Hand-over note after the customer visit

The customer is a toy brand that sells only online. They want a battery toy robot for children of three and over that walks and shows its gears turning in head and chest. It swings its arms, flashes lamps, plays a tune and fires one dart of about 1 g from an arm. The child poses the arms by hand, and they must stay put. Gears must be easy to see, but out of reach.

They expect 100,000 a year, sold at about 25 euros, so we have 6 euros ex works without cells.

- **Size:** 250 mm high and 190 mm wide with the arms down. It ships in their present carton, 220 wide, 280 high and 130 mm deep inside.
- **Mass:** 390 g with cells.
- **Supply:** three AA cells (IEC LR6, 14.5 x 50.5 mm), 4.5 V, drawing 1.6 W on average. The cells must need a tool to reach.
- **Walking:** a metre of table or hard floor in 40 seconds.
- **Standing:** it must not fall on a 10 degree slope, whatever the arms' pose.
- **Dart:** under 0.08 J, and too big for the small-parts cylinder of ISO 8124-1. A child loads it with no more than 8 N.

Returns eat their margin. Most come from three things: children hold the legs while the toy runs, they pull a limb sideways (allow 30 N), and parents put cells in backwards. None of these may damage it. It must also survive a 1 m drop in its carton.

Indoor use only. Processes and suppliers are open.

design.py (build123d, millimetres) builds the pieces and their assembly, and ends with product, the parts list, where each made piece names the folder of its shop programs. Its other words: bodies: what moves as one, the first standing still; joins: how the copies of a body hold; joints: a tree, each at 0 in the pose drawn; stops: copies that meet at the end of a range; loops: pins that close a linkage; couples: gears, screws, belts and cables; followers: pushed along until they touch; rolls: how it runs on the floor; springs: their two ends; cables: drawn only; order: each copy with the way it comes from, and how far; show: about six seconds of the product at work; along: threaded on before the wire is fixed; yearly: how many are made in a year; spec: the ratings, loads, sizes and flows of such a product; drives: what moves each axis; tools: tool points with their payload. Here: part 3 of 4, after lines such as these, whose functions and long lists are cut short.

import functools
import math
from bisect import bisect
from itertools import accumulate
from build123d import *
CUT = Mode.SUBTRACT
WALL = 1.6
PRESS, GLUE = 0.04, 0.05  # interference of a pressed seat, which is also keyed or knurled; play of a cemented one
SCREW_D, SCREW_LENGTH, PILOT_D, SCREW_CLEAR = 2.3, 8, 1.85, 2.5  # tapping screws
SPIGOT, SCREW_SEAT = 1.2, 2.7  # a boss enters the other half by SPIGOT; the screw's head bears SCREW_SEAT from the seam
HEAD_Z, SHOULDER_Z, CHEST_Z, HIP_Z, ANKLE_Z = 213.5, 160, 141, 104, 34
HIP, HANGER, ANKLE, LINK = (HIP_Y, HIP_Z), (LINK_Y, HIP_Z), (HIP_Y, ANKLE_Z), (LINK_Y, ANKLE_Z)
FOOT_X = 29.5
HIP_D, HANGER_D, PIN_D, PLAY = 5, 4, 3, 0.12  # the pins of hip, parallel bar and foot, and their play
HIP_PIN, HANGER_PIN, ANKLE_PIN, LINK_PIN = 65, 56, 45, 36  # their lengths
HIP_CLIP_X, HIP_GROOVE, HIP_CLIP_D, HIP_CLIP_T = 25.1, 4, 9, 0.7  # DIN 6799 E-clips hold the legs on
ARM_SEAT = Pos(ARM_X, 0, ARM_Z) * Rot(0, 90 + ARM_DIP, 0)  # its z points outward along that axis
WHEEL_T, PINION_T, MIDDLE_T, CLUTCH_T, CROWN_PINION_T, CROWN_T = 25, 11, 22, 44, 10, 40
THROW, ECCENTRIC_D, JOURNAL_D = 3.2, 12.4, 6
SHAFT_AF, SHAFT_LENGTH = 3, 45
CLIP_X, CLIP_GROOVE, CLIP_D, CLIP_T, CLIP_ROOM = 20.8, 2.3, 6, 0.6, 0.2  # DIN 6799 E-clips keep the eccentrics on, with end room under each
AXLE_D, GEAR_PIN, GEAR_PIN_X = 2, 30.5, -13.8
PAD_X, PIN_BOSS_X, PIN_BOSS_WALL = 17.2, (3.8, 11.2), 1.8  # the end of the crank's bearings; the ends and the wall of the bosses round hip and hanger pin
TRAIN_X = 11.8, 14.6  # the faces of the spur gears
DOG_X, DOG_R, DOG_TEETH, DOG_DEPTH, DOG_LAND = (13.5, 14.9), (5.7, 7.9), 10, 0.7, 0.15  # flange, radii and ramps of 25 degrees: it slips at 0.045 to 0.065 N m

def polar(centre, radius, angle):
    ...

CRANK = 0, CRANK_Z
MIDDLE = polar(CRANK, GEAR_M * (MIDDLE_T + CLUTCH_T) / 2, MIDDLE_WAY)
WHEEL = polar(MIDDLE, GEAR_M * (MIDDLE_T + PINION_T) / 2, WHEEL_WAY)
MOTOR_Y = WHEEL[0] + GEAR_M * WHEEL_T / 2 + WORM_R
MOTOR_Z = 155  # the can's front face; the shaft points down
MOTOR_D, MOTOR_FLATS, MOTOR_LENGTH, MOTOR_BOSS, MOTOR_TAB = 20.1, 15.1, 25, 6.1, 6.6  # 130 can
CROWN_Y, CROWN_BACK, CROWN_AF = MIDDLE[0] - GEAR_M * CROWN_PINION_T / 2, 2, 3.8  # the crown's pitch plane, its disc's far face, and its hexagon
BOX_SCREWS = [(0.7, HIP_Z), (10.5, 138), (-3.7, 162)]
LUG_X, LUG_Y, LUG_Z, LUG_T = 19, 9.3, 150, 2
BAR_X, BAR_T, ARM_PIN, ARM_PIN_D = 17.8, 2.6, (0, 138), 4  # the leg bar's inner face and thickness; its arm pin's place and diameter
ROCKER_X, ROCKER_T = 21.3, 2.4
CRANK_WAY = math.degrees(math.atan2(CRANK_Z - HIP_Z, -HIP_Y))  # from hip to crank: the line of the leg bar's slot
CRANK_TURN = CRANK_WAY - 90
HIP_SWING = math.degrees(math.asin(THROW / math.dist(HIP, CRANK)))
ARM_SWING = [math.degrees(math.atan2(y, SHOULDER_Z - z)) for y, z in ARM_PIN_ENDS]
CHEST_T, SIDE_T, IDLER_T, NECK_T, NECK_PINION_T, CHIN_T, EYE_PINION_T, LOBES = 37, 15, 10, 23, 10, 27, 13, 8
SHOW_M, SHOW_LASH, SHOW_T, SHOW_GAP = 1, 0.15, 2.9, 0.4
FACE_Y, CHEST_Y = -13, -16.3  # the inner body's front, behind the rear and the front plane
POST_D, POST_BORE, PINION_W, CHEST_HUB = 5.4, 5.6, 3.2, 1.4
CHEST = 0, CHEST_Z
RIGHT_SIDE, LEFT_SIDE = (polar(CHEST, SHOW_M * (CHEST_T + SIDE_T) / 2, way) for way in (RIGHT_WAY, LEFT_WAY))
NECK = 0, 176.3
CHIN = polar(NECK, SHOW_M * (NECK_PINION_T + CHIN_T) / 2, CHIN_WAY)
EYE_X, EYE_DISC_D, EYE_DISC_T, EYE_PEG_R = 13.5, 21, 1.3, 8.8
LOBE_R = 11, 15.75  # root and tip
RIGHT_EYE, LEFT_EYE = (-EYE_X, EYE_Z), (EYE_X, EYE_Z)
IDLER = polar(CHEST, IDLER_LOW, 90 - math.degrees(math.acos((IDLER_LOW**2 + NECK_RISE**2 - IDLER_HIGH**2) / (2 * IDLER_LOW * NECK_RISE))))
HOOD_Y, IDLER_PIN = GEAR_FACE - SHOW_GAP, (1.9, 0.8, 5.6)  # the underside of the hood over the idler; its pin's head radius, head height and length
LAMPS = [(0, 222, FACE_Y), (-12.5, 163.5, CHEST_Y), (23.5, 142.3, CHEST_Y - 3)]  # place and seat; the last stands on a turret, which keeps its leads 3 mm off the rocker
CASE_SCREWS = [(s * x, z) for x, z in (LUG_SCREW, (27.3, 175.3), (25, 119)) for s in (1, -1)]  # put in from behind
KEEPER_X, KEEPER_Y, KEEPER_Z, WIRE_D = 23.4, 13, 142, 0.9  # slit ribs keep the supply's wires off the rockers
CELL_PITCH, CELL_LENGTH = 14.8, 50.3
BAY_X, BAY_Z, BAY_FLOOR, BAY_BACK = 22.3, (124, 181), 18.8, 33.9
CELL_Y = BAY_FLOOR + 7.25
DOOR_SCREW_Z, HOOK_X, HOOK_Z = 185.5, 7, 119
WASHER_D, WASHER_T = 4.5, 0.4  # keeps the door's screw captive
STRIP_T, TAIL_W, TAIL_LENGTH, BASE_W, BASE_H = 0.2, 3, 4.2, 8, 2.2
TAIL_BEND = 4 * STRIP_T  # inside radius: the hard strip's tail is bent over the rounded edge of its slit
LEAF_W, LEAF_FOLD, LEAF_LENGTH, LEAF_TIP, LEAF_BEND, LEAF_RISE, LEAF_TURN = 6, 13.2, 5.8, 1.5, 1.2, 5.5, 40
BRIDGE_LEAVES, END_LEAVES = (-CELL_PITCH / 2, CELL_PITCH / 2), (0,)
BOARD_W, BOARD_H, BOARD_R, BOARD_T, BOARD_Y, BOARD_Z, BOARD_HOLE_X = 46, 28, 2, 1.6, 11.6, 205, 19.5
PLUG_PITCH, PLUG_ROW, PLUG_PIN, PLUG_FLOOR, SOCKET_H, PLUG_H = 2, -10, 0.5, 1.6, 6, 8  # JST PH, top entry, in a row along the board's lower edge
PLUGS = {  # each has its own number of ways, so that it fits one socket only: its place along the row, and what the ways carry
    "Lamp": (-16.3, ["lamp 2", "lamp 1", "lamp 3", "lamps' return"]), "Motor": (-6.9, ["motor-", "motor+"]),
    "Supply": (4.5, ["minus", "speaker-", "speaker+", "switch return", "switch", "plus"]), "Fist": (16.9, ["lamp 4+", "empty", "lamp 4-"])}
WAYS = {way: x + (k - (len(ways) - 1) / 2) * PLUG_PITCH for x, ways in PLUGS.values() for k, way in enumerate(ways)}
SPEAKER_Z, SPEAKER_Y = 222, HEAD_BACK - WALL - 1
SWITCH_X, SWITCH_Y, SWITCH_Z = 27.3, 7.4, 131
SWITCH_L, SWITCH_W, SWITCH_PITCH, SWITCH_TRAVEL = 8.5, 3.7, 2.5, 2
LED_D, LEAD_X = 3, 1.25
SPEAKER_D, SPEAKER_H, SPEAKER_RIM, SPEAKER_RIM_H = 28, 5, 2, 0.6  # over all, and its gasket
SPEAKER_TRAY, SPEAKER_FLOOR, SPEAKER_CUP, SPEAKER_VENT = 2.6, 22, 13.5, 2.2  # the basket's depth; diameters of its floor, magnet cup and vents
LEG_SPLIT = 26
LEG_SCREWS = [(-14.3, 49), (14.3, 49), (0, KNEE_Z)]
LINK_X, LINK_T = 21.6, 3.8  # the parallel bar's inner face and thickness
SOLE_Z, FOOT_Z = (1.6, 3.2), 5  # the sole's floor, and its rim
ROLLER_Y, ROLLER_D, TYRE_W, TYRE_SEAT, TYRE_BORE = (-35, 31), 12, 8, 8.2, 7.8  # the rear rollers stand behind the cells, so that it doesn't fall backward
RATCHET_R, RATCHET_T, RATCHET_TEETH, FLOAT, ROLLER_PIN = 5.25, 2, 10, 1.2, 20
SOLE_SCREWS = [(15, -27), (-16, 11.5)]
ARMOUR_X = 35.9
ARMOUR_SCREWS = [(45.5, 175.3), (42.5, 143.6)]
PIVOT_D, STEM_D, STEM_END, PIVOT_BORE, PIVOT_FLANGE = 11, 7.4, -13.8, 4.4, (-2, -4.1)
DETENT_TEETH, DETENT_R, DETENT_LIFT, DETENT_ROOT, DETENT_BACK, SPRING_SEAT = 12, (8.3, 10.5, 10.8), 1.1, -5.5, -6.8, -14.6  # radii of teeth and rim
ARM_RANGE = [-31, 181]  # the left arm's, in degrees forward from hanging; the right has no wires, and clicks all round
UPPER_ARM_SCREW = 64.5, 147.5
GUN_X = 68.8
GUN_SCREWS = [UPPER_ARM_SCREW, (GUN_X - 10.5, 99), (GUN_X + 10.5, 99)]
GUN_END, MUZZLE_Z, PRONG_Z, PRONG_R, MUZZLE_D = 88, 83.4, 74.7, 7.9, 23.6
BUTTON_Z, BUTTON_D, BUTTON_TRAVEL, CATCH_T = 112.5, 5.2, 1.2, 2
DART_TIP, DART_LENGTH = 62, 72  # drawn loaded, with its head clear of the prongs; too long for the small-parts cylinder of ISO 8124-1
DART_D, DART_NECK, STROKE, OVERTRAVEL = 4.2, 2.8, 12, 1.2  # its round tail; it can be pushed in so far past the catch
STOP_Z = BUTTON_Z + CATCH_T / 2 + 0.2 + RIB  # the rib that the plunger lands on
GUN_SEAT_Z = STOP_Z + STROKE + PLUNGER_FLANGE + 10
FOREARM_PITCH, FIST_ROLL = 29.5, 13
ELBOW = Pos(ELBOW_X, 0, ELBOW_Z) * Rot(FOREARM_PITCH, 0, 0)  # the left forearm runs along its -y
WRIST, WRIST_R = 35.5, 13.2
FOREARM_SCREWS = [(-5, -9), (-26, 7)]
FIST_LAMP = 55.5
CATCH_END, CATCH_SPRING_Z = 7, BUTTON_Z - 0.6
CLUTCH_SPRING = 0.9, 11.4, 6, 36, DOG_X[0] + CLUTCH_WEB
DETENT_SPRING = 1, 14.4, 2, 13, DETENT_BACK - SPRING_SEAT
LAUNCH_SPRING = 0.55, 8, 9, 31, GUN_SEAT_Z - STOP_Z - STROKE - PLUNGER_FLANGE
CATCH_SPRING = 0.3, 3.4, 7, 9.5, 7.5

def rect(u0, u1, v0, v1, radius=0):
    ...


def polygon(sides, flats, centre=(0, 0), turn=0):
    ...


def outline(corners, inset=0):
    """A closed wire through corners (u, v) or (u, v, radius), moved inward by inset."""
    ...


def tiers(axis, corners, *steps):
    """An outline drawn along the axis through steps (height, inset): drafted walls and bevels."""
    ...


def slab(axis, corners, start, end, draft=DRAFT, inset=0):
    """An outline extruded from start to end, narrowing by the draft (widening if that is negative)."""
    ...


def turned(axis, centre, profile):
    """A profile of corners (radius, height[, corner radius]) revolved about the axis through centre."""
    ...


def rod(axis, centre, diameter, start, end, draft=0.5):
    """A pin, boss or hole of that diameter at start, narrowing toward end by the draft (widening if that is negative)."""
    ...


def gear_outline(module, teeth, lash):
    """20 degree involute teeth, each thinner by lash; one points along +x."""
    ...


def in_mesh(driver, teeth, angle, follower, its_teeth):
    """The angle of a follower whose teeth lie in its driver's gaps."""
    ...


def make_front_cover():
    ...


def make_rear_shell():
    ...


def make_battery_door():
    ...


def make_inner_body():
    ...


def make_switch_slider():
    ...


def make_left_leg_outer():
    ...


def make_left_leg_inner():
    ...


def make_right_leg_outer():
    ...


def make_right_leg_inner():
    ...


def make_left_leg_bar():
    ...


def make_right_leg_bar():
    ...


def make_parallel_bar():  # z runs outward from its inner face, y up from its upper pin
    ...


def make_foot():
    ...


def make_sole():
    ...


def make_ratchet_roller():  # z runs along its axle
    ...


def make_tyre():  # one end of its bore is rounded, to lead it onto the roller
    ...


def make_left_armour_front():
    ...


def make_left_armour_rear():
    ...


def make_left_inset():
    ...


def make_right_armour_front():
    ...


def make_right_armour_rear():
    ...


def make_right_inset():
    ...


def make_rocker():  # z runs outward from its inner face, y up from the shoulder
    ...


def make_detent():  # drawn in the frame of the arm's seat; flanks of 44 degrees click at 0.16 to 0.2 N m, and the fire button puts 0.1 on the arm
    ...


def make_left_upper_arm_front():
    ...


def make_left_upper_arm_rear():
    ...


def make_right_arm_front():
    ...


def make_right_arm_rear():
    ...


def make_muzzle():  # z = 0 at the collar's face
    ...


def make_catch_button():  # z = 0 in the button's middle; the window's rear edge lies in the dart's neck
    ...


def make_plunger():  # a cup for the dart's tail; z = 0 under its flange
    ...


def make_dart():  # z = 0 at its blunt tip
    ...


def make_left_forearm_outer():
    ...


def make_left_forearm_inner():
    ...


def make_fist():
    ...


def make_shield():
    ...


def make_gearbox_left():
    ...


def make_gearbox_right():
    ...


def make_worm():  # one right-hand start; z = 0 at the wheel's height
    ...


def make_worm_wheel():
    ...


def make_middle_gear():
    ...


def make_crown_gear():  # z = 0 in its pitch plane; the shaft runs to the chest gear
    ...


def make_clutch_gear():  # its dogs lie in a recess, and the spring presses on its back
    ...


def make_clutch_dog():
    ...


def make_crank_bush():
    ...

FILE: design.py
def make_crank_shaft():
    with BuildPart() as shaft:
        with BuildSketch():
            RegularPolygon(SHAFT_AF / 2, 6, major_radius=False)
        extrude(amount=SHAFT_LENGTH / 2, both=True)
        for s in (1, -1):  # a groove for each clip, and a lead-in
            groove, end, r = CLIP_X + CLIP_T, SHAFT_LENGTH / 2, CLIP_GROOVE / 2
            add(turned("z", (0, 0), rect(r, 3, s * groove, s * (groove - CLIP_T - 0.05))), mode=CUT)
            add(turned("z", (0, 0), [(r + 0.05, s * end), (3, s * end), (3, s * (end - 0.8)), (r + 0.85, s * (end - 0.8))]), mode=CUT)
    return shaft.part


def plain_pin(diameter, length):  # knurls are rolled on, and drawn plain
    with BuildPart() as pin:
        Cylinder(diameter / 2, length, align=(Align.CENTER, Align.CENTER, Align.MIN))
        chamfer(pin.edges().filter_by(GeomType.CIRCLE), diameter / 10)
    return pin.part


def hip_grooves():
    return [sorted(HIP_PIN / 2 + s * x for x in (HIP_CLIP_X - 0.05, HIP_CLIP_X + HIP_CLIP_T)) for s in (1, -1)]


def make_hip_pin():
    with BuildPart() as pin:
        add(plain_pin(HIP_D, HIP_PIN))
        add([turned("z", (0, 0), rect(HIP_GROOVE / 2, HIP_D, *span)) for span in hip_grooves()], mode=CUT)
    return pin.part


def make_hanger_pin():
    return plain_pin(HANGER_D, HANGER_PIN)


def make_ankle_pin():
    return plain_pin(PIN_D, ANKLE_PIN)


def make_link_pin():
    return plain_pin(PIN_D, LINK_PIN)


def make_gear_pin():
    return plain_pin(AXLE_D, GEAR_PIN)


def make_eccentric():  # z = 0 where it meets the crank's journal; the throw is along +y
    width, r = CLIP_X - CLIP_ROOM - PAD_X - 0.2, ECCENTRIC_D / 2
    with BuildPart() as eccentric:
        add(turned("z", (0, THROW), [(0, 0), (r, 0), (r, width - 0.4), (r - 0.4, width), (0, width)]))
        add(rod("z", (0, THROW + 1.9), 5, width + 1, 1.4, 1), mode=CUT)
        add(tiers("z", polygon(6, SHAFT_AF - PRESS), (-0.1, -0.3), (0.2, 0), (width + 1, 0)), mode=CUT)
    return eccentric.part


# ---- Display gears; z = 0 at the back of the teeth that show, z toward the viewer
def make_chest_gear():
    with BuildPart() as gear:
        with BuildSketch():
            add(gear_outline(SHOW_M, CHEST_T, SHOW_LASH))
            with PolarLocations(10.8, 8):
                Ellipse(4, 2.8, mode=CUT)
            with PolarLocations(14.6, 8, 22.5):
                RegularPolygon(1.9, 3, rotation=180, mode=CUT)
        extrude(amount=SHOW_T)
        add(turned("z", (0, 0), [(0, 1), (4.1, 1), (4, SHOW_T + CHEST_HUB, 1), (0, SHOW_T + CHEST_HUB)]))
        add(turned("z", (0, 0), [(5, SHOW_T), (6.3, SHOW_T), (6.2, SHOW_T + 0.7), (5.1, SHOW_T + 0.7)]))  # a ring round the hub
        add(tiers("z", polygon(6, CROWN_AF + 0.1), (-0.1, -0.4), (0.3, 0), (3.1, 0)), mode=CUT)  # it slips onto the crown's hexagon, and the cover keeps it there
    return gear.part


def make_side_gear():
    with BuildPart() as gear:
        extrude(gear_outline(SHOW_M, SIDE_T, SHOW_LASH), SHOW_T)
        add(turned("z", (0, 0), [(4.1, SHOW_T + 1), (4.2, SHOW_T - 0.6), (5.2, SHOW_T - 0.6), (5.3, SHOW_T + 1)]), mode=CUT)
        Hole(POST_BORE / 2)
    return gear.part


def make_idler_gear():
    with BuildPart() as gear:
        extrude(gear_outline(SHOW_M, IDLER_T, SHOW_LASH), SHOW_T)
        Hole(AXLE_D / 2 + 0.08)
    return gear.part


def make_idler_pin():  # z = 0 under its head
    head_r, head_h, length = IDLER_PIN
    with BuildPart() as pin:
        add(turned("z", (0, 0), [(0, -head_h), (head_r, -head_h, 0.3), (head_r, 0), (AXLE_D / 2, 0), (AXLE_D / 2, length - 0.3), (AXLE_D / 2 - 0.3, length), (0, length)]))
    return pin.part


def make_neck_gear():
    with BuildPart() as gear:
        with BuildSketch():
            add(gear_outline(SHOW_M, NECK_T, SHOW_LASH))
            with PolarLocations(0, 6):
                add(Face(outline([(6.1, -1.1, 0.4), (8.7, -2.6, 0.5), (8.7, 2.6, 0.5), (6.1, 1.1, 0.4)])), mode=CUT)
        extrude(amount=SHOW_T)
        extrude(gear_outline(SHOW_M, NECK_PINION_T, SHOW_LASH), -PINION_W)
        add(turned("z", (0, 0), [(4.3, SHOW_T + 1), (4.4, SHOW_T - 0.8), (9.1, SHOW_T - 0.8), (9.2, SHOW_T + 1)]), mode=CUT)
        Hole(POST_BORE / 2)
    return gear.part


def make_chin_gear():
    with BuildPart() as gear:
        with BuildSketch():
            add(gear_outline(SHOW_M, CHIN_T, SHOW_LASH))
            with PolarLocations(7.5, 6):
                Ellipse(2.9, 2.2, mode=CUT)
            Circle(POST_BORE / 2, mode=CUT)
        extrude(amount=SHOW_T)
    return gear.part

def eye_gear(hub):
    flank, pitch = 9.9, 360 / LOBES  # a round lobe and a round gap meet on the pitch circle, so many degrees from the lobe's middle
    arcs = [(EYE_X, -flank), (LOBE_R[1], 0), (EYE_X, flank)], [(EYE_X, flank), (LOBE_R[0], pitch / 2), (EYE_X, pitch - flank)]
    seat = EYE_DISC_D / 2 + GLUE
    with BuildPart() as gear:
        with BuildSketch() as lobes:
            with BuildLine():
                for k in range(LOBES):
                    for arc in arcs:
                        ThreePointArc(*(polar((0, 0), r, k * pitch + a) for r, a in arc))
            make_face()
        extrude(amount=SHOW_T)
        add(turned("z", (0, 0), [(seat, SHOW_T), (seat + 1.35, SHOW_T), (seat + 1.15, SHOW_T + 0.6), (seat + 0.2, SHOW_T + 0.6)]) & extrude(lobes.sketch, 2 * SHOW_T, mode=Mode.PRIVATE))  # a rim round the eye's disc
        extrude(hub, -PINION_W)
        with PolarLocations(EYE_PEG_R, 2):
            Hole(1 + GLUE / 2)
        Hole(POST_BORE / 2)
    return gear.part


def make_left_eye_gear():
    return eye_gear(gear_outline(SHOW_M, EYE_PINION_T, SHOW_LASH))


def make_right_eye_gear():
    return eye_gear(Face(Wire.make_circle(5)))


def make_eye_disc():
    with BuildPart() as disc:
        add(turned("z", (0, 0), [(0, 0), (EYE_DISC_D / 2, 0), (EYE_DISC_D / 2, EYE_DISC_T, 0.6), (0, EYE_DISC_T)]))
        add([turned("z", (s * EYE_PEG_R, 0), [(0, 0), (1, 0), (1, -2.2), (0.7, -2.5), (0, -2.5)]) for s in (1, -1)])
    return disc.part


# ---- Electrics and springs
def contact_blank(leaves, length):
    """A base strip with a leaf of that length for each cell. Under the last leaf a tail goes through the bay's floor; the other has a short one."""
    half = TAIL_W / 2 - 0.05
    corners = [(leaves[-1] + BASE_W / 2, 0), (leaves[-1] + BASE_W / 2, BASE_H)]
    for x in leaves[::-1]:
        corners += [(x + LEAF_W / 2, BASE_H), (x + LEAF_W / 2, length), (x - LEAF_W / 2, length), (x - LEAF_W / 2, BASE_H)]
    corners += [(leaves[0] - BASE_W / 2, BASE_H), (leaves[0] - BASE_W / 2, 0)]
    for x in leaves:
        side = [(half, 0), (half, -TAIL_LENGTH if x == leaves[-1] else 0.1 - WALL)]
        corners += [(x - u, v) for u, v in side] + [(x + u, v) for u, v in side[::-1]]
    return corners


def contact(leaves, fitted=True):
    """The strip stands on the bay's floor (y = 0), runs up its end wall (z = 0) and folds back as a hairpin. Once it is fitted, its tail is bent over behind the floor."""
    middle = LEAF_BEND + STRIP_T / 2
    with BuildPart() as strip:
        with BuildSketch(Plane.YZ):
            with BuildLine():
                way = Line((0, STRIP_T / 2), (LEAF_FOLD, STRIP_T / 2))
                for angle, length in ((180 - LEAF_RISE, LEAF_LENGTH), (LEAF_TURN, LEAF_TIP)):
                    bend = JernArc(way @ 1, way % 1, middle, angle)
                    way = Line(bend @ 1, bend @ 1 + (bend % 1) * length)
                Line((0, STRIP_T / 2), (-TAIL_LENGTH, STRIP_T / 2))
            trace(line_width=STRIP_T)
        extrude(amount=20, both=True)
        add(slab("z", contact_blank(leaves, 20), -5, 5, 0), mode=Mode.INTERSECT)
        if fitted:
            knee, radius = -WALL - STRIP_T / 2 - 0.1, TAIL_BEND + STRIP_T / 2
            add(slab("z", rect(leaves[-1] - TAIL_W, leaves[-1] + TAIL_W, -TAIL_LENGTH - 1, 0), -1, 1, 0), mode=CUT)
            with BuildSketch(Plane.YZ.offset(leaves[-1])):
                with BuildLine():
                    FilletPolyline((0, STRIP_T / 2), (knee, STRIP_T / 2), (knee, STRIP_T / 2 - TAIL_LENGTH - knee - radius * (2 - math.pi / 2)), radius=radius)
                trace(line_width=STRIP_T)
            extrude(amount=TAIL_W / 2 - 0.05, both=True)
    return strip.part


def make_bridge_contact():
    return contact(BRIDGE_LEAVES)


def make_end_contact():
    return contact(END_LEAVES)


def make_board():
    with BuildPart() as board:
        with BuildSketch():
            RectangleRounded(BOARD_W, BOARD_H, BOARD_R)
            with Locations((-BOARD_HOLE_X, 0), (BOARD_HOLE_X, 0)):
                Circle(SCREW_CLEAR / 2, mode=CUT)
            with Locations(*((x, PLUG_ROW) for x in WAYS.values())):
                Circle(0.375, mode=CUT)
        extrude(amount=BOARD_T)
    return board.part


def coil(wire, outer, coils, free, fitted):
    with BuildPart() as spring:
        with BuildSketch():
            Circle(outer / 2)
            Circle(outer / 2 - wire, mode=CUT)
        extrude(amount=fitted)
    return spring.part


def make_clutch_spring():
    return coil(*CLUTCH_SPRING)


def make_detent_spring():
    return coil(*DETENT_SPRING)


def make_launch_spring():
    return coil(*LAUNCH_SPRING)


def make_catch_spring():
    return coil(*CATCH_SPRING)


# ---- Bought parts
def make_screw():
    with BuildPart() as screw:
        add(turned("z", (0, 0), [(0, -SCREW_LENGTH), (0.25, -SCREW_LENGTH), (SCREW_D / 2, 1.84 - SCREW_LENGTH), (SCREW_D / 2, 0), (2.2, 0), (2.2, 1.1), (1.45, 1.9), (0, 1.9)]))
        with Locations((0, 0, 1.9)):
            Box(2.4, 0.55, 2, mode=CUT)
            Box(0.55, 2.4, 2, mode=CUT)
    return screw.part


def make_roller_axle():
    return plain_pin(AXLE_D, ROLLER_PIN)


def e_clip(groove, outside, thickness):  # without its inner lobes
    with BuildPart() as clip:
        with BuildSketch():
            Circle(outside / 2)
            Circle(groove / 2, mode=CUT)
            Rectangle(outside, 0.84 * groove, align=(Align.MIN, Align.CENTER), mode=CUT)
        extrude(amount=thickness)
    return clip.part


def make_clip():
    return e_clip(CLIP_GROOVE, CLIP_D, CLIP_T)


def make_hip_clip():
    return e_clip(HIP_GROOVE, HIP_CLIP_D, HIP_CLIP_T)


def make_washer():  # the screw cuts its thread in it
    with BuildPart() as washer:
        with BuildSketch():
            Circle(WASHER_D / 2)
            Circle(SCREW_D / 2, mode=CUT)
        extrude(amount=-WASHER_T)
    return washer.part


def make_cell():
    with BuildPart() as cell:
        add(turned("z", (0, 0), [(0, 0), (7.15, 0, 0.4), (7.15, CELL_LENGTH - 1.2, 0.4), (2.55, CELL_LENGTH - 1.2), (2.55, CELL_LENGTH), (0, CELL_LENGTH)]))
    return cell.part


def make_led():
    with BuildPart() as led:
        add(turned("z", (0, 0), [(0, 0), (1.9, 0), (1.9, 1), (1.5, 1), (1.5, 5.16, 1.45), (0, 5.16)]))
        with Locations((-LEAD_X, 0, -2), (LEAD_X, 0, -2)):
            Box(0.5, 0.5, 4)
    return led.part


def connector_outline(ways):
    half = (ways - 1) * PLUG_PITCH / 2 + 1.95
    return half, rect(-half, half, -2.8, 1.7)


def make_socket(ways):  # z = 0 on the board, in the middle of its pins
    half, shape = connector_outline(ways)
    with BuildPart() as socket:
        add(slab("z", shape, 0, SOCKET_H, 0))
        add(tiers("z", shape, (PLUG_FLOOR, 0.5), (SOCKET_H - 0.3, 0.5), (SOCKET_H, 0.2)), mode=CUT)
        add(slab("z", rect(1.4 - half, half - 1.4, 1, 2), PLUG_FLOOR, SOCKET_H, 0), mode=CUT)  # the window for the plug's key
        with Locations((0, 0, 1)), GridLocations(PLUG_PITCH, 0, ways, 1):
            Box(PLUG_PIN, PLUG_PIN, 8.6)
    return socket.part


def make_plug(ways):  # as it sits in its socket; its crimped contacts grip the pins, and are drawn in one with it
    half, shape = connector_outline(ways)
    with BuildPart() as plug:
        add(tiers("z", shape, (PLUG_FLOOR, 0.85), (PLUG_FLOOR + 0.3, 0.55), (SOCKET_H + 0.5, 0.55)))
        add([slab("z", shape, SOCKET_H + 0.5, PLUG_H, 0, 0.05), slab("z", rect(1.5 - half, half - 1.5, 1, 1.65), PLUG_FLOOR + 0.6, SOCKET_H + 0.5, 0)])
        with GridLocations(PLUG_PITCH, 0, ways, 1):
            Box(PLUG_PIN - 0.03, PLUG_PIN - 0.03, 11, mode=CUT)
        with Locations((0, 0, PLUG_H)), GridLocations(PLUG_PITCH, 0, ways, 1):
            Box(1.4, 1.6, 2, mode=CUT)
    return plug.part


def make_sleeve():  # grips the lamp's wires where they turn with the left arm
    with BuildPart() as sleeve:
        with BuildSketch():
            Circle(PIVOT_BORE / 2 + 0.05)
            Circle(1, mode=CUT)
        extrude(amount=-11)
    return sleeve.part


def make_motor():
    with BuildPart() as motor:
        for shrink, top, length in ((0, 0, MOTOR_LENGTH - 5), (1, 5 - MOTOR_LENGTH, 5)):  # the can, and its end cap
            with BuildSketch(Plane.XY.offset(top)):
                Circle((MOTOR_D - shrink) / 2)
                Rectangle(MOTOR_D + 1, MOTOR_FLATS - shrink, mode=Mode.INTERSECT)
            extrude(amount=-length)
        fillet(motor.faces().sort_by(Axis.Z)[-1].edges(), 0.9)
        add([rod("z", (0, 0), MOTOR_BOSS, 0, 1.6, 0), rod("z", (0, 0), MOTOR_BOSS, -MOTOR_LENGTH, -MOTOR_LENGTH - 1.5, 0)])
        add(rod("z", (0, 0), AXLE_D + 0.04, 2, -2.6, 0), mode=CUT)
        with Locations((-MOTOR_TAB, 0, -MOTOR_LENGTH - 1.5), (MOTOR_TAB, 0, -MOTOR_LENGTH - 1.5)):
            Box(0.4, 2, 3)
    return motor.part


def make_motor_shaft():  # bought with a straight knurl, which is drawn plain
    with BuildPart() as shaft:
        add(turned("z", (0, 0), [(0, -2.5), (AXLE_D / 2, -2.5), (AXLE_D / 2, 8.8), (AXLE_D / 2 - 0.2, 9), (0, 9)]))
    return shaft.part


def make_speaker_basket():
    a, b, g = SPEAKER_D / 2 - SPEAKER_RIM - 0.8, SPEAKER_FLOOR / 2, -SPEAKER_RIM_H
    with BuildPart() as basket:
        with BuildSketch(Plane.XZ):  # 0.5 mm sheet, pressed to a tray with a flat rim
            with BuildLine():
                Polyline((0, -SPEAKER_TRAY), (b, -SPEAKER_TRAY), (a, g), (SPEAKER_D / 2, g), (SPEAKER_D / 2, g - 0.5), (a + 0.5, g - 0.5), (b + 0.4, -SPEAKER_TRAY - 0.5), (0, -SPEAKER_TRAY - 0.5), close=True)
            make_face()
        revolve(axis=Axis.Z)
        with PolarLocations((SPEAKER_CUP + SPEAKER_FLOOR) / 4, 6):
            Cylinder(SPEAKER_VENT / 2, 100, mode=CUT)
        with Locations((0, 0, -SPEAKER_H)):
            Cylinder(SPEAKER_CUP / 2, SPEAKER_H - SPEAKER_TRAY, align=(Align.CENTER, Align.CENTER, Align.MIN))  # the magnet in its cup
        fillet(basket.edges().group_by(Axis.Z)[0], 0.5)
    return basket.part


def make_speaker_cone():
    a, g, c = SPEAKER_D / 2 - SPEAKER_RIM, -SPEAKER_RIM_H, SPEAKER_CUP * 0.36
    roll, low = 0.07 * SPEAKER_D, -SPEAKER_TRAY + 0.6
    with BuildPart() as cone:
        with BuildSketch(Plane.XZ):  # rim, roll, cone and dome: one curve drawn twice, 0.25 mm apart
            with BuildLine():
                for up in (0, 0.25):
                    Line((a - 0.02, g + up), (a - 0.8, g + up))
                    ThreePointArc((a - 0.8, g + up), (a - 0.8 - roll / 2, g + up + 0.1 * roll), (a - 0.8 - roll, g + up))
                    Line((a - 0.8 - roll, g + up), (c, low + up))
                    ThreePointArc((c, low + up), (c / 2, low + up + 0.19 * c), (0, low + up + 0.25 * c))
                Line((a - 0.02, g), (a - 0.02, g + 0.25))
                Line((0, low + 0.25 * c), (0, low + 0.25 * c + 0.25))
            make_face()
        revolve(axis=Axis.Z)
    return cone.part


def make_speaker_gasket():
    with BuildPart() as gasket:
        Cylinder(SPEAKER_D / 2, SPEAKER_RIM_H, align=(Align.CENTER, Align.CENTER, Align.MAX))
        Cylinder(SPEAKER_D / 2 - SPEAKER_RIM, SPEAKER_RIM_H, align=(Align.CENTER, Align.CENTER, Align.MAX), mode=CUT)
    return gasket.part


def make_speaker_terminals():
    wide = (SPEAKER_FLOOR - SPEAKER_CUP) / 2 - 0.6
    with BuildPart() as terminals:
        with Locations((0, -(SPEAKER_FLOOR + SPEAKER_CUP) / 4, -SPEAKER_TRAY - 0.5)):
            Box(SPEAKER_CUP * 0.38, wide, 0.6, align=(Align.CENTER, Align.CENTER, Align.MAX))
        with Locations((-SPEAKER_CUP * 0.1, -(SPEAKER_FLOOR + SPEAKER_CUP) / 4, -SPEAKER_TRAY - 1.1), (SPEAKER_CUP * 0.1, -(SPEAKER_FLOOR + SPEAKER_CUP) / 4, -SPEAKER_TRAY - 1.1)):
            Cylinder(min(wide, SPEAKER_CUP * 0.2) * 0.4, 0.2, align=(Align.CENTER, Align.CENTER, Align.MAX))  # solder
    return terminals.part


def make_switch_body():
    with BuildPart() as switch:
        Box(8.1, 3.3, 3.5, align=(Align.CENTER, Align.CENTER, Align.MIN))
        with Locations((0, 0, 3.5)):
            Box(SWITCH_L, SWITCH_W, 2.7, align=(Align.CENTER, Align.CENTER, Align.MAX))  # the folded steel frame
            Box(2.2 + SWITCH_TRAVEL, 1.7, 2, mode=CUT)
        with Locations(*((x, 0, -1.2) for x in (-SWITCH_PITCH, 0, SWITCH_PITCH))):
            Box(0.6, 0.4, 4)
    return switch.part


def make_switch_lever():
    with BuildPart() as lever:
        with Locations((-SWITCH_TRAVEL / 2, 0, 2.55)):
            Box(2, 1.5, 4.95, align=(Align.CENTER, Align.CENTER, Align.MIN))
    return lever.part


# ---- Places
SIDES = (("left", 1), ("right", -1))


def across(x, centre, turn=0, side=1):
    """On an axis along x: the piece's z points to that side, and its y up."""
    return Pos(x, *centre) * Rot(0, 0, 90 - 90 * side) * Location(Plane.YZ) * Rot(0, 0, turn)


def facing(y, centre, turn=0):
    """On an axis along y: the piece's z points forward, and its y up."""
    return Pos(centre[0], y, centre[1]) * Rot(90, 0, 0) * Rot(0, 0, turn)


def from_behind(y, centre):
    return Pos(centre[0], y, centre[1]) * Rot(-90, 0, 0)


def arm_seat(side):
    return Rot(0, 0, 90 - 90 * side) * ARM_SEAT


def on_end_wall(x, end):
    return Pos(x, BAY_FLOOR, BAY_Z[end]) * Rot(0, 180 * end, 0)


MIDDLE_TURN = in_mesh(CRANK, CLUTCH_T, CRANK_TURN, MIDDLE, MIDDLE_T)
WHEEL_TURN = in_mesh(MIDDLE, MIDDLE_T, MIDDLE_TURN, WHEEL, PINION_T)
WORM_TURN = 90 - WHEEL_T * WHEEL_TURN
CHEST_TURN = (180 - MIDDLE_TURN * CROWN_PINION_T) / CROWN_T % (360 / CROWN_T)
IDLER_TURN = in_mesh(CHEST, CHEST_T, CHEST_TURN, IDLER, IDLER_T)
NECK_TURN = in_mesh(IDLER, IDLER_T, IDLER_TURN, NECK, NECK_T)
CHIN_TURN = in_mesh(NECK, NECK_PINION_T, NECK_TURN, CHIN, CHIN_T)
LEFT_EYE_TURN = min((in_mesh(CHIN, CHIN_T, CHIN_TURN, LEFT_EYE, EYE_PINION_T) + 360 * k / EYE_PINION_T for k in range(EYE_PINION_T)), key=lambda a: abs(a % (360 / LOBES) - 19))
RIGHT_EYE_TURN = in_mesh(LEFT_EYE, LOBES, LEFT_EYE_TURN, RIGHT_EYE, LOBES)
FRONT_PLANE, REAR_PLANE = CHEST_Y - SHOW_GAP, FACE_Y - SHOW_GAP
ROLLERS = [(s * FOOT_X, y, ROLLER_D / 2) for _, s in SIDES for y in ROLLER_Y]
CELL_Z = (sum(BAY_Z) - CELL_LENGTH) / 2
FIST = ELBOW * Pos(0, -WRIST, 0) * Rot(90, 0, 0) * Rot(0, 0, -FIST_ROLL)
SWITCH = Pos(SWITCH_X, SWITCH_Y, SWITCH_Z) * Rot(90, 0, 0) * Rot(0, 0, 90)
SPEAKER = from_behind(SPEAKER_Y, (0, SPEAKER_Z))
MOTOR = Pos(0, MOTOR_Y, MOTOR_Z) * Rot(180, 0, 0)
SOCKETS = {name: facing(BOARD_Y - BOARD_T, (x, BOARD_Z + PLUG_ROW)) for name, (x, _) in PLUGS.items()}
LAMP_PLACES = [*(facing(floor + WALL + 1, (x, z), 90) for x, z, floor in LAMPS), FIST * Pos(0, 0, FIST_LAMP - WRIST - 1) * Rot(0, 0, 90)]
SCREWS = {  # by what they hold
    "case": [from_behind(SCREW_SEAT, at) for at in CASE_SCREWS],
    "door": [from_behind(BAY_BACK + WALL, (0, DOOR_SCREW_Z))],
    "board": [facing(BOARD_Y - BOARD_T, (s * BOARD_HOLE_X, BOARD_Z)) for _, s in SIDES],
    "chassis": [facing(LUG_Y, (s * LUG_X, LUG_Z)) for _, s in SIDES],
    "gearbox": [across(SCREW_SEAT, at) for at in BOX_SCREWS],
    **{f"{name} leg": [across(s * (LEG_SPLIT - SCREW_SEAT), at, side=-s) for at in LEG_SCREWS] for name, s in SIDES},
    **{f"{name} foot": [Pos(s * FOOT_X + x, y, SOLE_Z[1] + 0.6) * Rot(180, 0, 0) for x, y in SOLE_SCREWS] for name, s in SIDES},
    **{f"{name} shoulder": [from_behind(SCREW_SEAT, (s * x, z)) for x, z in ARMOUR_SCREWS] for name, s in SIDES},
    "right arm": [from_behind(SCREW_SEAT, (-x, z)) for x, z in GUN_SCREWS],
    "left upper arm": [from_behind(SCREW_SEAT, UPPER_ARM_SCREW)],
    "left forearm": [ELBOW * across(-SCREW_SEAT, at, side=-1) for at in FOREARM_SCREWS],
}

if __name__ == "__main__":
    screw, cell, led, clip, hip_clip, axle = make_screw(), make_cell(), make_led(), make_clip(), make_hip_clip(), make_roller_axle()
    ankle_pin, link_pin, gear_pin = make_ankle_pin(), make_link_pin(), make_gear_pin()
    eccentric, parallel_bar, foot, sole, roller, tyre = make_eccentric(), make_parallel_bar(), make_foot(), make_sole(), make_ratchet_roller(), make_tyre()
    rocker, detent, detent_spring, eye_disc, side_gear = make_rocker(), make_detent(), make_detent_spring(), make_eye_disc(), make_side_gear()
    bridge_contact, end_contact = make_bridge_contact(), make_end_contact()
    assembly = Compound(children=[
        Pos() * make_rear_shell(),  # Rear shell-1
        Pos() * make_front_cover(),  # Front cover-1
        Pos() * make_inner_body(),  # Inner body-1
        Pos() * make_battery_door(),  # Battery door-1
        *[Pos(x, CELL_Y, CELL_Z + CELL_LENGTH * (not x)) * Rot(180 * (not x), 0, 0) * cell for x in (CELL_PITCH, 0, -CELL_PITCH)],  # Cell
        *[on_end_wall(x, end) * bridge_contact for x, end in ((CELL_PITCH / 2, 0), (-CELL_PITCH / 2, 1))],  # Bridge contact
        *[on_end_wall(x, end) * end_contact for x, end in ((-CELL_PITCH, 0), (CELL_PITCH, 1))],  # End contact
        facing(BOARD_Y, (0, BOARD_Z)) * make_board(),  # Board-1
        SOCKETS["Lamp"] * make_socket(len(PLUGS["Lamp"][1])),  # Lamp socket-1
        SOCKETS["Lamp"] * make_plug(len(PLUGS["Lamp"][1])),  # Lamp plug-1
        SOCKETS["Motor"] * make_socket(len(PLUGS["Motor"][1])),  # Motor socket-1
        SOCKETS["Motor"] * make_plug(len(PLUGS["Motor"][1])),  # Motor plug-1
        SOCKETS["Supply"] * make_socket(len(PLUGS["Supply"][1])),  # Supply socket-1
        SOCKETS["Supply"] * make_plug(len(PLUGS["Supply"][1])),  # Supply plug-1
        SOCKETS["Fist"] * make_socket(len(PLUGS["Fist"][1])),  # Fist socket-1
        SOCKETS["Fist"] * make_plug(len(PLUGS["Fist"][1])),  # Fist plug-1
        SPEAKER * make_speaker_basket(),  # Speaker basket-1
        SPEAKER * make_speaker_cone(),  # Speaker cone-1
        SPEAKER * make_speaker_gasket(),  # Speaker gasket-1
        SPEAKER * make_speaker_terminals(),  # Speaker terminals-1
        SWITCH * make_switch_body(),  # Switch-1
        SWITCH * make_switch_lever(),  # Switch lever-1
        facing(3, (SWITCH_X, SWITCH_Z - SWITCH_TRAVEL / 2)) * make_switch_slider(),  # Switch slider-1
        *[place * led for place in LAMP_PLACES],  # LED
        Pos() * make_gearbox_left(),  # Gearbox left-1
        Pos() * make_gearbox_right(),  # Gearbox right-1
        MOTOR * make_motor(),  # Motor-1
        MOTOR * make_motor_shaft(),  # Motor shaft-1
        Pos(0, MOTOR_Y, WHEEL[1]) * Rot(0, 0, WORM_TURN) * make_worm(),  # Worm-1
        across(0, WHEEL, WHEEL_TURN) * make_worm_wheel(),  # Worm wheel-1
        across(TRAIN_X[0], MIDDLE, MIDDLE_TURN) * make_middle_gear(),  # Middle gear-1
        *[across(GEAR_PIN_X, at) * gear_pin for at in (WHEEL, MIDDLE)],  # Gear pin
        facing(CROWN_Y, CHEST, CHEST_TURN) * make_crown_gear(),  # Crown gear-1
        across(TRAIN_X[0], CRANK, CRANK_TURN) * make_clutch_gear(),  # Clutch gear-1
        across(0, CRANK, CRANK_TURN) * make_clutch_dog(),  # Clutch dog-1
        across(0, CRANK, -CRANK_TURN, -1) * make_crank_bush(),  # Crank bush-1
        across(-DOG_X[0], CRANK) * make_clutch_spring(),  # Clutch spring-1
        across(0, CRANK, CRANK_TURN) * make_crank_shaft(),  # Crank shaft-1
        *[across(s * (PAD_X + 0.2), CRANK, 90 - 90 * s + s * CRANK_TURN, s) * eccentric for _, s in SIDES],  # Eccentric
        *[across(s * CLIP_X, CRANK, 0, s) * clip for _, s in SIDES],  # E-clip
        across(-HIP_PIN / 2, HIP) * make_hip_pin(),  # Hip pin-1
        *[across(s * HIP_CLIP_X, HIP, 270 + s * CRANK_TURN, s) * hip_clip for _, s in SIDES],  # Hip clip
        across(-HANGER_PIN / 2, HANGER) * make_hanger_pin(),  # Hanger pin-1
        facing(FRONT_PLANE, CHEST, CHEST_TURN) * make_chest_gear(),  # Chest gear-1
        facing(FRONT_PLANE, RIGHT_SIDE, in_mesh(CHEST, CHEST_T, CHEST_TURN, RIGHT_SIDE, SIDE_T)) * side_gear,  # Right side gear-1
        facing(FRONT_PLANE, LEFT_SIDE, in_mesh(CHEST, CHEST_T, CHEST_TURN, LEFT_SIDE, SIDE_T)) * side_gear,  # Left side gear-1
        facing(FRONT_PLANE, IDLER, IDLER_TURN) * make_idler_gear(),  # Idler gear-1
        facing(FRONT_PLANE + 0.15, IDLER) * make_idler_pin(),  # Idler pin-1
        facing(FRONT_PLANE, NECK, NECK_TURN) * make_neck_gear(),  # Neck gear-1
        facing(REAR_PLANE, CHIN, CHIN_TURN) * make_chin_gear(),  # Chin gear-1
        facing(FRONT_PLANE, LEFT_EYE, LEFT_EYE_TURN) * make_left_eye_gear(),  # Left eye gear-1
        facing(FRONT_PLANE, RIGHT_EYE, RIGHT_EYE_TURN) * make_right_eye_gear(),  # Right eye gear-1
        *[facing(FRONT_PLANE - SHOW_T, at, turn) * eye_disc for at, turn in ((LEFT_EYE, LEFT_EYE_TURN), (RIGHT_EYE, RIGHT_EYE_TURN))],  # Eye disc
        Pos() * make_left_leg_inner(),  # Left leg inner-1
        Pos() * make_left_leg_outer(),  # Left leg outer-1
        Pos() * make_right_leg_inner(),  # Right leg inner-1
        Pos() * make_right_leg_outer(),  # Right leg outer-1
        Pos() * make_left_leg_bar(),  # Left leg bar-1
        Pos() * make_right_leg_bar(),  # Right leg bar-1
        *[across(s * LINK_X, HANGER, side=s) * parallel_bar for _, s in SIDES],  # Parallel bar
        *[Pos(s * FOOT_X, 0, 0) * foot for _, s in SIDES],  # Foot
        *[Pos(s * FOOT_X, 0, 0) * sole for _, s in SIDES],  # Sole
        *[across(s * FOOT_X - ANKLE_PIN / 2, ANKLE) * ankle_pin for _, s in SIDES],  # Ankle pin
        *[across(s * FOOT_X - LINK_PIN / 2, LINK) * link_pin for _, s in SIDES],  # Link pin
        *[across(x - ROLLER_PIN / 2, (y, z)) * axle for x, y, z in ROLLERS],  # Roller axle
        *[across(x, (y, z)) * roller for x, y, z in ROLLERS],  # Ratchet roller
        *[across(x, (y, z), side=-1) * tyre for x, y, z in ROLLERS],  # Tyre
        Pos() * make_left_armour_front(),  # Left armour front-1
        Pos() * make_left_armour_rear(),  # Left armour rear-1
        Pos() * make_left_inset(),  # Left inset-1
        Pos() * make_right_armour_front(),  # Right armour front-1
        Pos() * make_right_armour_rear(),  # Right armour rear-1
        Pos() * make_right_inset(),  # Right inset-1
        *[across(s * ROCKER_X, (0, SHOULDER_Z), side=s) * rocker for _, s in SIDES],  # Rocker
        *[arm_seat(s) * detent for _, s in SIDES],  # Detent
        *[arm_seat(s) * Pos(0, 0, SPRING_SEAT) * detent_spring for _, s in SIDES],  # Detent spring
        Pos() * make_left_upper_arm_front(),  # Left upper arm front-1
        Pos() * make_left_upper_arm_rear(),  # Left upper arm rear-1
        ARM_SEAT * make_sleeve(),  # Wire sleeve-1
        ELBOW * make_left_forearm_inner(),  # Left forearm inner-1
        ELBOW * make_left_forearm_outer(),  # Left forearm outer-1
        FIST * make_fist(),  # Fist-1
        ELBOW * make_shield(),  # Shield-1
        Pos() * make_right_arm_front(),  # Right arm front-1
        Pos() * make_right_arm_rear(),  # Right arm rear-1
        Pos(-GUN_X, 0, MUZZLE_Z) * make_muzzle(),  # Muzzle-1
        Pos(-GUN_X, 0, BUTTON_Z) * make_catch_button(),  # Catch button-1
        from_behind(CATCH_END, (-GUN_X, CATCH_SPRING_Z)) * make_catch_spring(),  # Catch spring-1
        Pos(-GUN_X, 0, STOP_Z + STROKE) * make_plunger(),  # Plunger-1
        Pos(-GUN_X, 0, GUN_SEAT_Z - LAUNCH_SPRING[-1]) * make_launch_spring(),  # Launch spring-1
        Pos(-GUN_X, 0, DART_TIP) * make_dart(),  # Dart-1
        *[place * screw for places in SCREWS.values() for place in places],  # Screw
        from_behind(BAY_BACK - 0.1, (0, DOOR_SCREW_Z)) * make_washer(),  # Retaining washer-1
    ])


# ---- The product
GREEN, ORANGE, NAVY, DARK, WHITE = "#4f7a50 plastic", "#e8962e plastic", "#2e4172 plastic", "#2c2c2e plastic", "white plastic"
RED, MAGENTA, TURQUOISE, TAN = "#cc1c22 plastic", "#8e3358 plastic", "#7ccfcb plastic", "#f0b87a plastic"
POM, PA = "acetal (POM)", "PA6"
MADE = [  # material, finish, pieces
    ("ABS", "clear", "Front cover"), ("ABS", "#2a2c3a plastic", "Rear shell, Battery door, Gearbox left, Gearbox right, Parallel bar"), ("ABS", GREEN, "Inner body"),
    ("ABS", RED, "Chest gear, Left eye gear, Switch slider"), ("ABS", MAGENTA, "Chin gear"), ("ABS", TURQUOISE, "Right eye gear"), ("ABS", TAN, "Neck gear"), ("ABS", WHITE, "Eye disc"),
    ("ABS", ORANGE, "Left leg inner, Left leg outer, Right leg inner, Right leg outer, Left upper arm front, Left upper arm rear, Left forearm inner, Left forearm outer, Right arm front, Right arm rear"),
    ("ABS", ORANGE, "Fist"),
    ("ABS", NAVY, "Foot, Sole, Left armour front, Left armour rear, Right armour front, Right armour rear"), ("ABS", DARK, "Left inset, Right inset, Muzzle"), ("ABS", "#5b676b plastic", "Shield"),
    (POM, WHITE, "Worm, Middle gear, Clutch dog, Crank bush, Eccentric, Idler gear, Detent, Plunger"), (POM, DARK, "Catch button, Ratchet roller, Rocker"), (PA, WHITE, "Worm wheel, Crown gear, Clutch gear"),
    (POM, MAGENTA, "Right side gear"), (POM, TURQUOISE, "Left side gear"), (PA, DARK, "Left leg bar, Right leg bar"),
    ("PP", ORANGE, "Dart"), ("TPE", "dark grey rubber", "Tyre"), ("FR4", "green", "Board"), ("free-cutting steel 11SMnPb30", "zinc steel", "Crank shaft"),
    ("cold-heading steel C10C", "zinc steel", "Idler pin, Gear pin, Link pin, Ankle pin"), ("bolt steel 23MnB4", "blackened steel", "Hip pin, Hanger pin"),
    ("stainless spring steel 301", "nickel", "Bridge contact, End contact"), ("stainless steel 304", "stainless steel", "Clutch spring, Detent spring, Launch spring, Catch spring"),
]
pieces = {name: {"folder": "side_gear" if "side gear" in name else name.lower().replace(" ", "_"), "material": material, "finish": finish} for material, finish, names in MADE for name in names.split(", ")}
for name in ("Bridge contact", "End contact"):
    pieces[name] |= {"flexible": True, "set": True}
MOTOR_NAME, SWITCH_NAME, SPEAKER_NAME = "small brushed DC motor 130, 6 V, 12500 rpm", "slide switch SPDT, 8.5 x 3.7, 2 mm travel, lever 4", "small loudspeaker 28 x 5, 8 ohm, 0.5 W"
pieces |= {
    "Screw": {"bought": f"TAPPING {SCREW_D}x{SCREW_LENGTH}"}, "Roller axle": {"bought": f"ISO2338 {AXLE_D}x{ROLLER_PIN}"}, "E-clip": {"bought": f"DIN6799 {CLIP_GROOVE}", "flexible": True},
    "Hip clip": {"bought": f"DIN6799 {HIP_GROOVE}", "flexible": True},
    "Retaining washer": {"bought": "nylon retaining washer for a 2.3 screw, 4.5 x 0.4", "material": "PA6", "finish": WHITE, "grams": 0.006},
    "Wire sleeve": {"bought": "silicone sleeve 4.5 x 2, 11 long", "material": "silicone", "finish": "black rubber", "grams": 0.16},
    "Cell": {"bought": "CELL AA"}, "LED": {"bought": "LED 3", "finish": "clear"},
    "Motor": {"bought": MOTOR_NAME, "material": "steel", "finish": "zinc steel", "grams": 16.6}, "Motor shaft": {"bought": MOTOR_NAME, "material": "steel", "finish": "steel", "grams": 0.27},
    "Speaker basket": {"bought": SPEAKER_NAME, "material": "zinc steel", "finish": "zinc steel", "grams": 5.2},
    "Speaker cone": {"bought": SPEAKER_NAME, "material": "paper or polyester film", "finish": "black", "grams": 0.16, "flexible": True},
    "Speaker gasket": {"bought": SPEAKER_NAME, "material": "grey board", "finish": "grey", "grams": 0.08},
    "Speaker terminals": {"bought": SPEAKER_NAME, "material": "epoxy board with solder pads", "finish": "green", "grams": 0.03},
    "Switch": {"bought": SWITCH_NAME, "material": "zinc steel", "finish": "zinc steel", "grams": 0.24}, "Switch lever": {"bought": SWITCH_NAME, "material": "pom", "finish": "black plastic", "grams": 0.04},
}
for name, (_, ways) in PLUGS.items():
    pieces |= {f"{name} {half}": {"bought": f"JST PH connector {half}, {len(ways)} way, 2 A, {code}", "material": "PA6", "finish": WHITE, "grams": round(0.05 * (len(ways) + 1), 2)}
               for half, code in (("socket", f"B{len(ways)}B-PH-K"), ("plug", f"PHR-{len(ways)}"))}

X, Y, Z = [1, 0, 0], [0, 1, 0], [0, 0, 1]
LEFT, RIGHT, AHEAD, BEHIND, UP, DOWN = X, [-1, 0, 0], [0, -1, 0], Y, Z, [0, 0, -1]

SLOT = [0, *polar((0, 0), 1, CRANK_WAY)]
numbers = list(accumulate(map(len, SCREWS.values()), initial=1))
screws = {name: [f"Screw-{n}" for n in range(first, first + len(places))] for (name, places), first in zip(SCREWS.items(), numbers)}


def point(place, *local):
    return [round(v, 3) for v in (place * Pos(*local)).position]


def hinge(name, on, moves, at, axis, **more):
    return {"name": name, "type": "hinge", "on": on, "moves": moves, "at": at, "axis": axis, **more}


def slide(name, on, at, axis, travel, **more):
    return {"name": name, "type": "slide", "on": on, "moves": name, "at": at, "axis": axis, "range": [0, travel], **more}


def put(what, way=None, travel=40, **more):
    return {"put": [what] if isinstance(what, str) else what, **({"from": way, "travel": travel} if way else {}), **more}


def group(name, *steps):
    return {"group": name, "steps": list(steps)}


def mesh(follows, drive, ratio, follower, driver):
    return {"follows": follows, "drive": drive, "ratio": ratio, "between": [follower, driver]}


bodies = {
    "frame": ["Rear shell-1"], "motor": ["Motor shaft-1", "Worm-1"], "worm wheel": ["Worm wheel-1", "Gear pin-1"], "middle gear": ["Middle gear-1", "Gear pin-2"],
    "crank": ["Crank shaft-1", "Clutch gear-1", "Clutch dog-1", "Crank bush-1", "Clutch spring-1", "Eccentric-1", "Eccentric-2", "E-clip-1", "E-clip-2"], "chest gear": ["Crown gear-1", "Chest gear-1"],
    "right side gear": ["Right side gear-1"], "left side gear": ["Left side gear-1"], "idler": ["Idler gear-1"], "neck gear": ["Neck gear-1"], "chin gear": ["Chin gear-1"],
    "left eye": ["Left eye gear-1", "Eye disc-1"], "right eye": ["Right eye gear-1", "Eye disc-2"], "switch": ["Switch lever-1", "Switch slider-1"],
    "left arm": ["Left upper arm front-1", "Left upper arm rear-1", "Wire sleeve-1", "Left forearm inner-1", "Left forearm outer-1", "Fist-1", "LED-4", "Shield-1", *screws["left upper arm"], *screws["left forearm"]],
    "right arm": ["Right arm front-1", "Right arm rear-1", "Muzzle-1", "Catch spring-1", "Launch spring-1", *screws["right arm"]],
    "button": ["Catch button-1"], "plunger": ["Plunger-1"], "dart": ["Dart-1"],
}
joins = [[a, b, "press"] for a, b in (
    ("Worm-1", "Motor shaft-1"), ("Worm wheel-1", "Gear pin-1"), ("Middle gear-1", "Gear pin-2"), *((copy, "Crank shaft-1") for copy in ("Clutch dog-1", "Crank bush-1", "Eccentric-1", "Eccentric-2")),
    ("Idler pin-1", "Inner body-1"), ("Switch slider-1", "Switch lever-1"), *((f"{pin} pin-1", f"Gearbox {half}-1") for pin in ("Hip", "Hanger") for half, _ in SIDES))]
joins += [[f"{clip}-{n}", shaft, "snap"] for clip, shaft in (("E-clip", "Crank shaft-1"), ("Hip clip", "Hip pin-1")) for n in (1, 2)]
joins += [[a, b, "glue"] for a, b in (("Speaker gasket-1", "Rear shell-1"), ("Switch-1", "Rear shell-1"), ("Eye disc-1", "Left eye gear-1"), ("Eye disc-2", "Right eye gear-1"), ("Shield-1", "Left forearm outer-1"),
                                      ("LED-4", "Fist-1"), *((f"LED-{n}", "Inner body-1") for n in (1, 2, 3)))]
joins += [[f"{kind} contact-{n}", "Rear shell-1", "stake"] for kind in ("Bridge", "End") for n in (1, 2)]
joins += [join for name in PLUGS for join in ([f"{name} socket-1", "Board-1", "solder"], [f"{name} plug-1", f"{name} socket-1", "press"])]
joins += [["Wire sleeve-1", f"Left upper arm {half}-1", "clamp"] for half in ("front", "rear")]
joints = [
    hinge("crank", "frame", "crank", [0, *CRANK], X), hinge("middle gear", "frame", "middle gear", [0, *MIDDLE], X), hinge("worm wheel", "frame", "worm wheel", [0, *WHEEL], X),
    hinge("motor", "frame", "motor", [0, MOTOR_Y, MOTOR_Z], Z),
    *(hinge(name, "frame", name, [x, FRONT_PLANE, z], AHEAD) for name, (x, z) in (("chest gear", CHEST), ("right side gear", RIGHT_SIDE), ("left side gear", LEFT_SIDE), ("idler", IDLER), ("neck gear", NECK),
                                                                                   ("chin gear", CHIN), ("left eye", LEFT_EYE), ("right eye", RIGHT_EYE))),
    slide("switch", "frame", [SWITCH_X, SWITCH_Y, SWITCH_Z], UP, SWITCH_TRAVEL, holds_by=["Switch lever-1", "Switch-1"]),
]
couples = [
    mesh("middle gear", "crank", -CLUTCH_T / MIDDLE_T, "Middle gear-1", "Clutch gear-1"), mesh("worm wheel", "middle gear", -MIDDLE_T / PINION_T, "Worm wheel-1", "Middle gear-1"),
    mesh("motor", "worm wheel", -WHEEL_T, "Worm-1", "Worm wheel-1"), mesh("chest gear", "middle gear", -CROWN_PINION_T / CROWN_T, "Crown gear-1", "Middle gear-1"),
    mesh("right side gear", "chest gear", -CHEST_T / SIDE_T, "Right side gear-1", "Chest gear-1"), mesh("left side gear", "chest gear", -CHEST_T / SIDE_T, "Left side gear-1", "Chest gear-1"),
    mesh("idler", "chest gear", -CHEST_T / IDLER_T, "Idler gear-1", "Chest gear-1"), mesh("neck gear", "idler", -IDLER_T / NECK_T, "Neck gear-1", "Idler gear-1"),
    mesh("chin gear", "neck gear", -NECK_PINION_T / CHIN_T, "Chin gear-1", "Neck gear-1"), mesh("left eye", "chin gear", -CHIN_T / EYE_PINION_T, "Left eye gear-1", "Chin gear-1"),
    mesh("right eye", "left eye", -1, "Right eye gear-1", "Left eye gear-1"),
]
loops, followers, springs, stops, wheels, limb_groups = [], [], [], [], [], []
limb_groups += [
    group("left arm", put("Left upper arm rear-1"), put("Wire sleeve-1", AHEAD), put("Left upper arm front-1", AHEAD), put(screws["left upper arm"], BEHIND)),
    group("fist", put("Fist-1"), put("LED-4", point(Rot(FOREARM_PITCH, 0, 0), *BEHIND))),
    group("left forearm", put("Left forearm outer-1"), put("@left arm", RIGHT), put("@fist", RIGHT), put("Left forearm inner-1", RIGHT, 60), put(screws["left forearm"], RIGHT), put("Shield-1", LEFT)),
    group("launcher", put("Plunger-1"), put("Launch spring-1", UP)),
    group("catch", put("Catch button-1"), put("Catch spring-1", BEHIND)),
    group("right forearm", put("Right arm rear-1"), put("Muzzle-1", AHEAD), put("@catch", AHEAD), put("@launcher", AHEAD), put("Right arm front-1", AHEAD), put(screws["right arm"], BEHIND)),
]
for n, (name, s) in enumerate(SIDES, 1):
    Name, out, back, seat = name.capitalize(), [s, 0, 0], [-s, 0, 0], arm_seat(s)
    inward = [a - b for a, b in zip(point(seat, 0, 0, -1), point(seat, 0, 0, 0))]
    leg, bar, shoe, shoulder, arm, click = (f"{name} {part}" for part in ("leg", "parallel bar", "foot", "shoulder", "arm", "detent"))
    arm_rear = "Left upper arm rear-1" if s > 0 else "Right arm rear-1"
    bodies |= {leg: [f"{Name} leg inner-1", f"{Name} leg outer-1", f"{Name} leg bar-1", *screws[leg]], bar: [f"Parallel bar-{n}"], click: [f"Detent-{n}"],
               shoe: [f"Foot-{n}", f"Sole-{n}", f"Ankle pin-{n}", f"Link pin-{n}", *screws[shoe]],
               shoulder: [f"{Name} armour front-1", f"{Name} armour rear-1", f"{Name} inset-1", f"Rocker-{n}", f"Detent spring-{n}", *screws[shoulder]]}
    joins += [[f"Ankle pin-{n}", f"Foot-{n}", "press"], [f"Link pin-{n}", f"Foot-{n}", "press"], [f"{Name} inset-1", f"{Name} armour front-1", "glue"],
              [f"Rocker-{n}", f"{Name} armour front-1", "press"], [f"Rocker-{n}", f"{Name} armour rear-1", "press"]]
    joints += [
        hinge(f"{name} hip", "frame", leg, [s * LEG_SPLIT, *HIP], X, range=[-HIP_SWING, HIP_SWING]),
        hinge(bar, "frame", bar, [s * LINK_X, *HANGER], X, range=[-HIP_SWING, HIP_SWING]),
        hinge(f"{name} ankle", leg, shoe, [s * FOOT_X, *ANKLE], X, range=[-HIP_SWING, HIP_SWING]),
        hinge(shoulder, "frame", shoulder, [s * ARMOUR_X, 0, SHOULDER_Z], X, range=ARM_SWING),
        hinge(arm, shoulder, arm, point(seat, 0, 0, 0), [s * v for v in inward], holds_by=[f"Detent-{n}", arm_rear], **({"range": ARM_RANGE} if s > 0 else {})),  # positive raises it forward
        slide(click, shoulder, point(seat, 0, 0, DETENT_BACK), inward, DETENT_LIFT + 0.1),
    ]
    loops += [{"between": [leg, "crank"], "at": [s * BAR_X, *polar(CRANK, s * THROW, CRANK_WAY)], "axis": X, "type": "slot", "along": SLOT},
              {"between": [bar, shoe], "at": [s * FOOT_X, *LINK], "axis": X},
              {"between": [shoulder, leg], "at": [s * ROCKER_X, *ARM_PIN], "axis": X, "type": "slot", "along": Z}]
    followers.append({"joint": click, "between": [f"Detent-{n}", arm_rear], "toward": -1})
    springs.append({"copy": f"Detent spring-{n}", "from": [shoulder, point(seat, 0, 0, SPRING_SEAT)], "to": [click, point(seat, 0, 0, DETENT_BACK)]})
    for k, end in enumerate(("front", "rear"), 2 * n - 1):
        float_, wheel, at = f"{name} {end} axle", f"{name} {end} roller", list(ROLLERS[k - 1])
        bodies |= {float_: [f"Roller axle-{k}"], wheel: [f"Ratchet roller-{k}", f"Tyre-{k}"]}
        joins.append([f"Tyre-{k}", f"Ratchet roller-{k}", "press"])
        joints += [slide(float_, shoe, at, AHEAD, FLOAT, holds_by="load"), hinge(wheel, float_, wheel, at, X)]
        wheels.append([wheel, f"Tyre-{k}"])
        limb_groups.append(group(wheel, put(f"Ratchet roller-{k}"), put(f"Tyre-{k}", RIGHT), put(f"Roller axle-{k}", RIGHT)))
    limb_groups += [
        group(f"{name} sole", put(f"Sole-{n}"), put(f"@{name} front roller", UP), put(f"@{name} rear roller", UP)),
        group(shoe, put(f"Foot-{n}"), put(f"Parallel bar-{n}", UP), put([f"Ankle pin-{n}", f"Link pin-{n}"], LEFT, 60), put(f"@{name} sole", DOWN), put(screws[shoe], DOWN)),
        group(leg, put(f"{Name} leg inner-1"), put(f"{Name} leg bar-1", out), put(f"@{shoe}", out, 60), put(f"{Name} leg outer-1", out), put(screws[leg], back)),
        group(f"{name} pivot", put(f"@{name} forearm"), put(f"Detent-{n}", inward), put(f"Detent spring-{n}", inward)),
        group(shoulder, put(f"{Name} armour rear-1"), put(f"@{name} pivot", AHEAD), put(f"{Name} armour front-1", AHEAD), put(screws[shoulder], BEHIND), put(f"{Name} inset-1", AHEAD), put(f"Rocker-{n}", back)),
    ]
joints += [
    slide("button", "right arm", [-GUN_X, -20, BUTTON_Z], BEHIND, BUTTON_TRAVEL),
    slide("dart", "right arm", [-GUN_X, 0, DART_TIP], DOWN, DART_LENGTH, comes_out=True, after={"button": BUTTON_TRAVEL}),
    slide("plunger", "right arm", [-GUN_X, 0, STOP_Z], DOWN, STROKE),
]
followers.append({"joint": "plunger", "between": ["Plunger-1", "Dart-1"], "toward": 1})
springs += [
    {"copy": "Catch spring-1", "from": ["button", [-GUN_X, CATCH_END, CATCH_SPRING_Z]], "to": ["right arm", [-GUN_X, CATCH_END + CATCH_SPRING[-1], CATCH_SPRING_Z]]},
    {"copy": "Launch spring-1", "from": ["plunger", [-GUN_X, 0, GUN_SEAT_Z - LAUNCH_SPRING[-1]]], "to": ["right arm", [-GUN_X, 0, GUN_SEAT_Z]]},
]
stops += [{"joint": "left arm", "at": at, "between": [f"Left upper arm {half}-1", "Left armour rear-1"]} for at, half in zip(ARM_RANGE, ("rear", "front"))]
stops += [{"joint": "button", "at": at, "between": ["Catch button-1", f"Right arm {half}-1"]} for at, half in ((0, "front"), (BUTTON_TRAVEL, "rear"))]
stops.append({"joint": "plunger", "at": STROKE, "between": ["Plunger-1", "Right arm rear-1"]})


def wire(colour, *way):
    """28 AWG flex through points [x, y, z] on the frame, or (body, [x, y, z])."""
    on, at = zip(*(p if isinstance(p, tuple) else ("frame", p) for p in way))
    steps = [(Vector(b) - Vector(a)).normalized() for a, b in zip(at, at[1:])]
    headings = [steps[0], *((a + b).normalized() for a, b in zip(steps, steps[1:])), steps[-1]]
    return {"d": WIRE_D, "finish": f"{colour} plastic", "through": [[b, p, [round(v, 3) for v in h]] for b, p, h in zip(on, at, headings)]}


def kept(s, y):
    """A wire's way up through its keeper and past the gearbox's lug."""
    return [[s * KEEPER_X, y, KEEPER_Z + rise] for rise in (-2.5, 2.5, 15)]


def plug(way, side=-1):
    """A wire's last points: it comes from below (-1) or above, and loops into that way of its plug."""
    x, y, z = WAYS[way], BOARD_Y - BOARD_T - PLUG_H, BOARD_Z + PLUG_ROW
    return [x, y - 3.5, z + side * 6.5], [x, y - 3.3, z + side * 1.6], [x, y + 0.8, z]


def lead(n, s, height=-3.8):
    """The end of a lamp's anode (1) or cathode (-1)."""
    return point(LAMP_PLACES[n - 1], s * LEAD_X, 0, height)


# Supply: one rail, 4.5 V from three AA cells: 0.7 A walking with sound and lamps, 1.2 A for the moment of a start or stall. Wires are 28 AWG, plugs bear 2 A.
# The slide switch carries only the gates of two MOSFETs, which cut the whole rail and block reversed cells; a resettable fuse behind them guards against a short.
# Motor plug: a MOSFET drives the motor through a shunt. Stalled, the shunt reads 3 % of the rail at any cell voltage, and after a second of that the controller
# stops the motor until the toy is switched on again. Supply plug: cells, switch, and the speaker, which the voice chip drives.
# Lamp plug: the inner body's three lamps, whose cathodes are chained. Fist plug: the fourth lamp. The controller flashes them through resistors.
contact_y, switch_y = BAY_FLOOR - WALL - 0.7, SWITCH_Y + 2.7
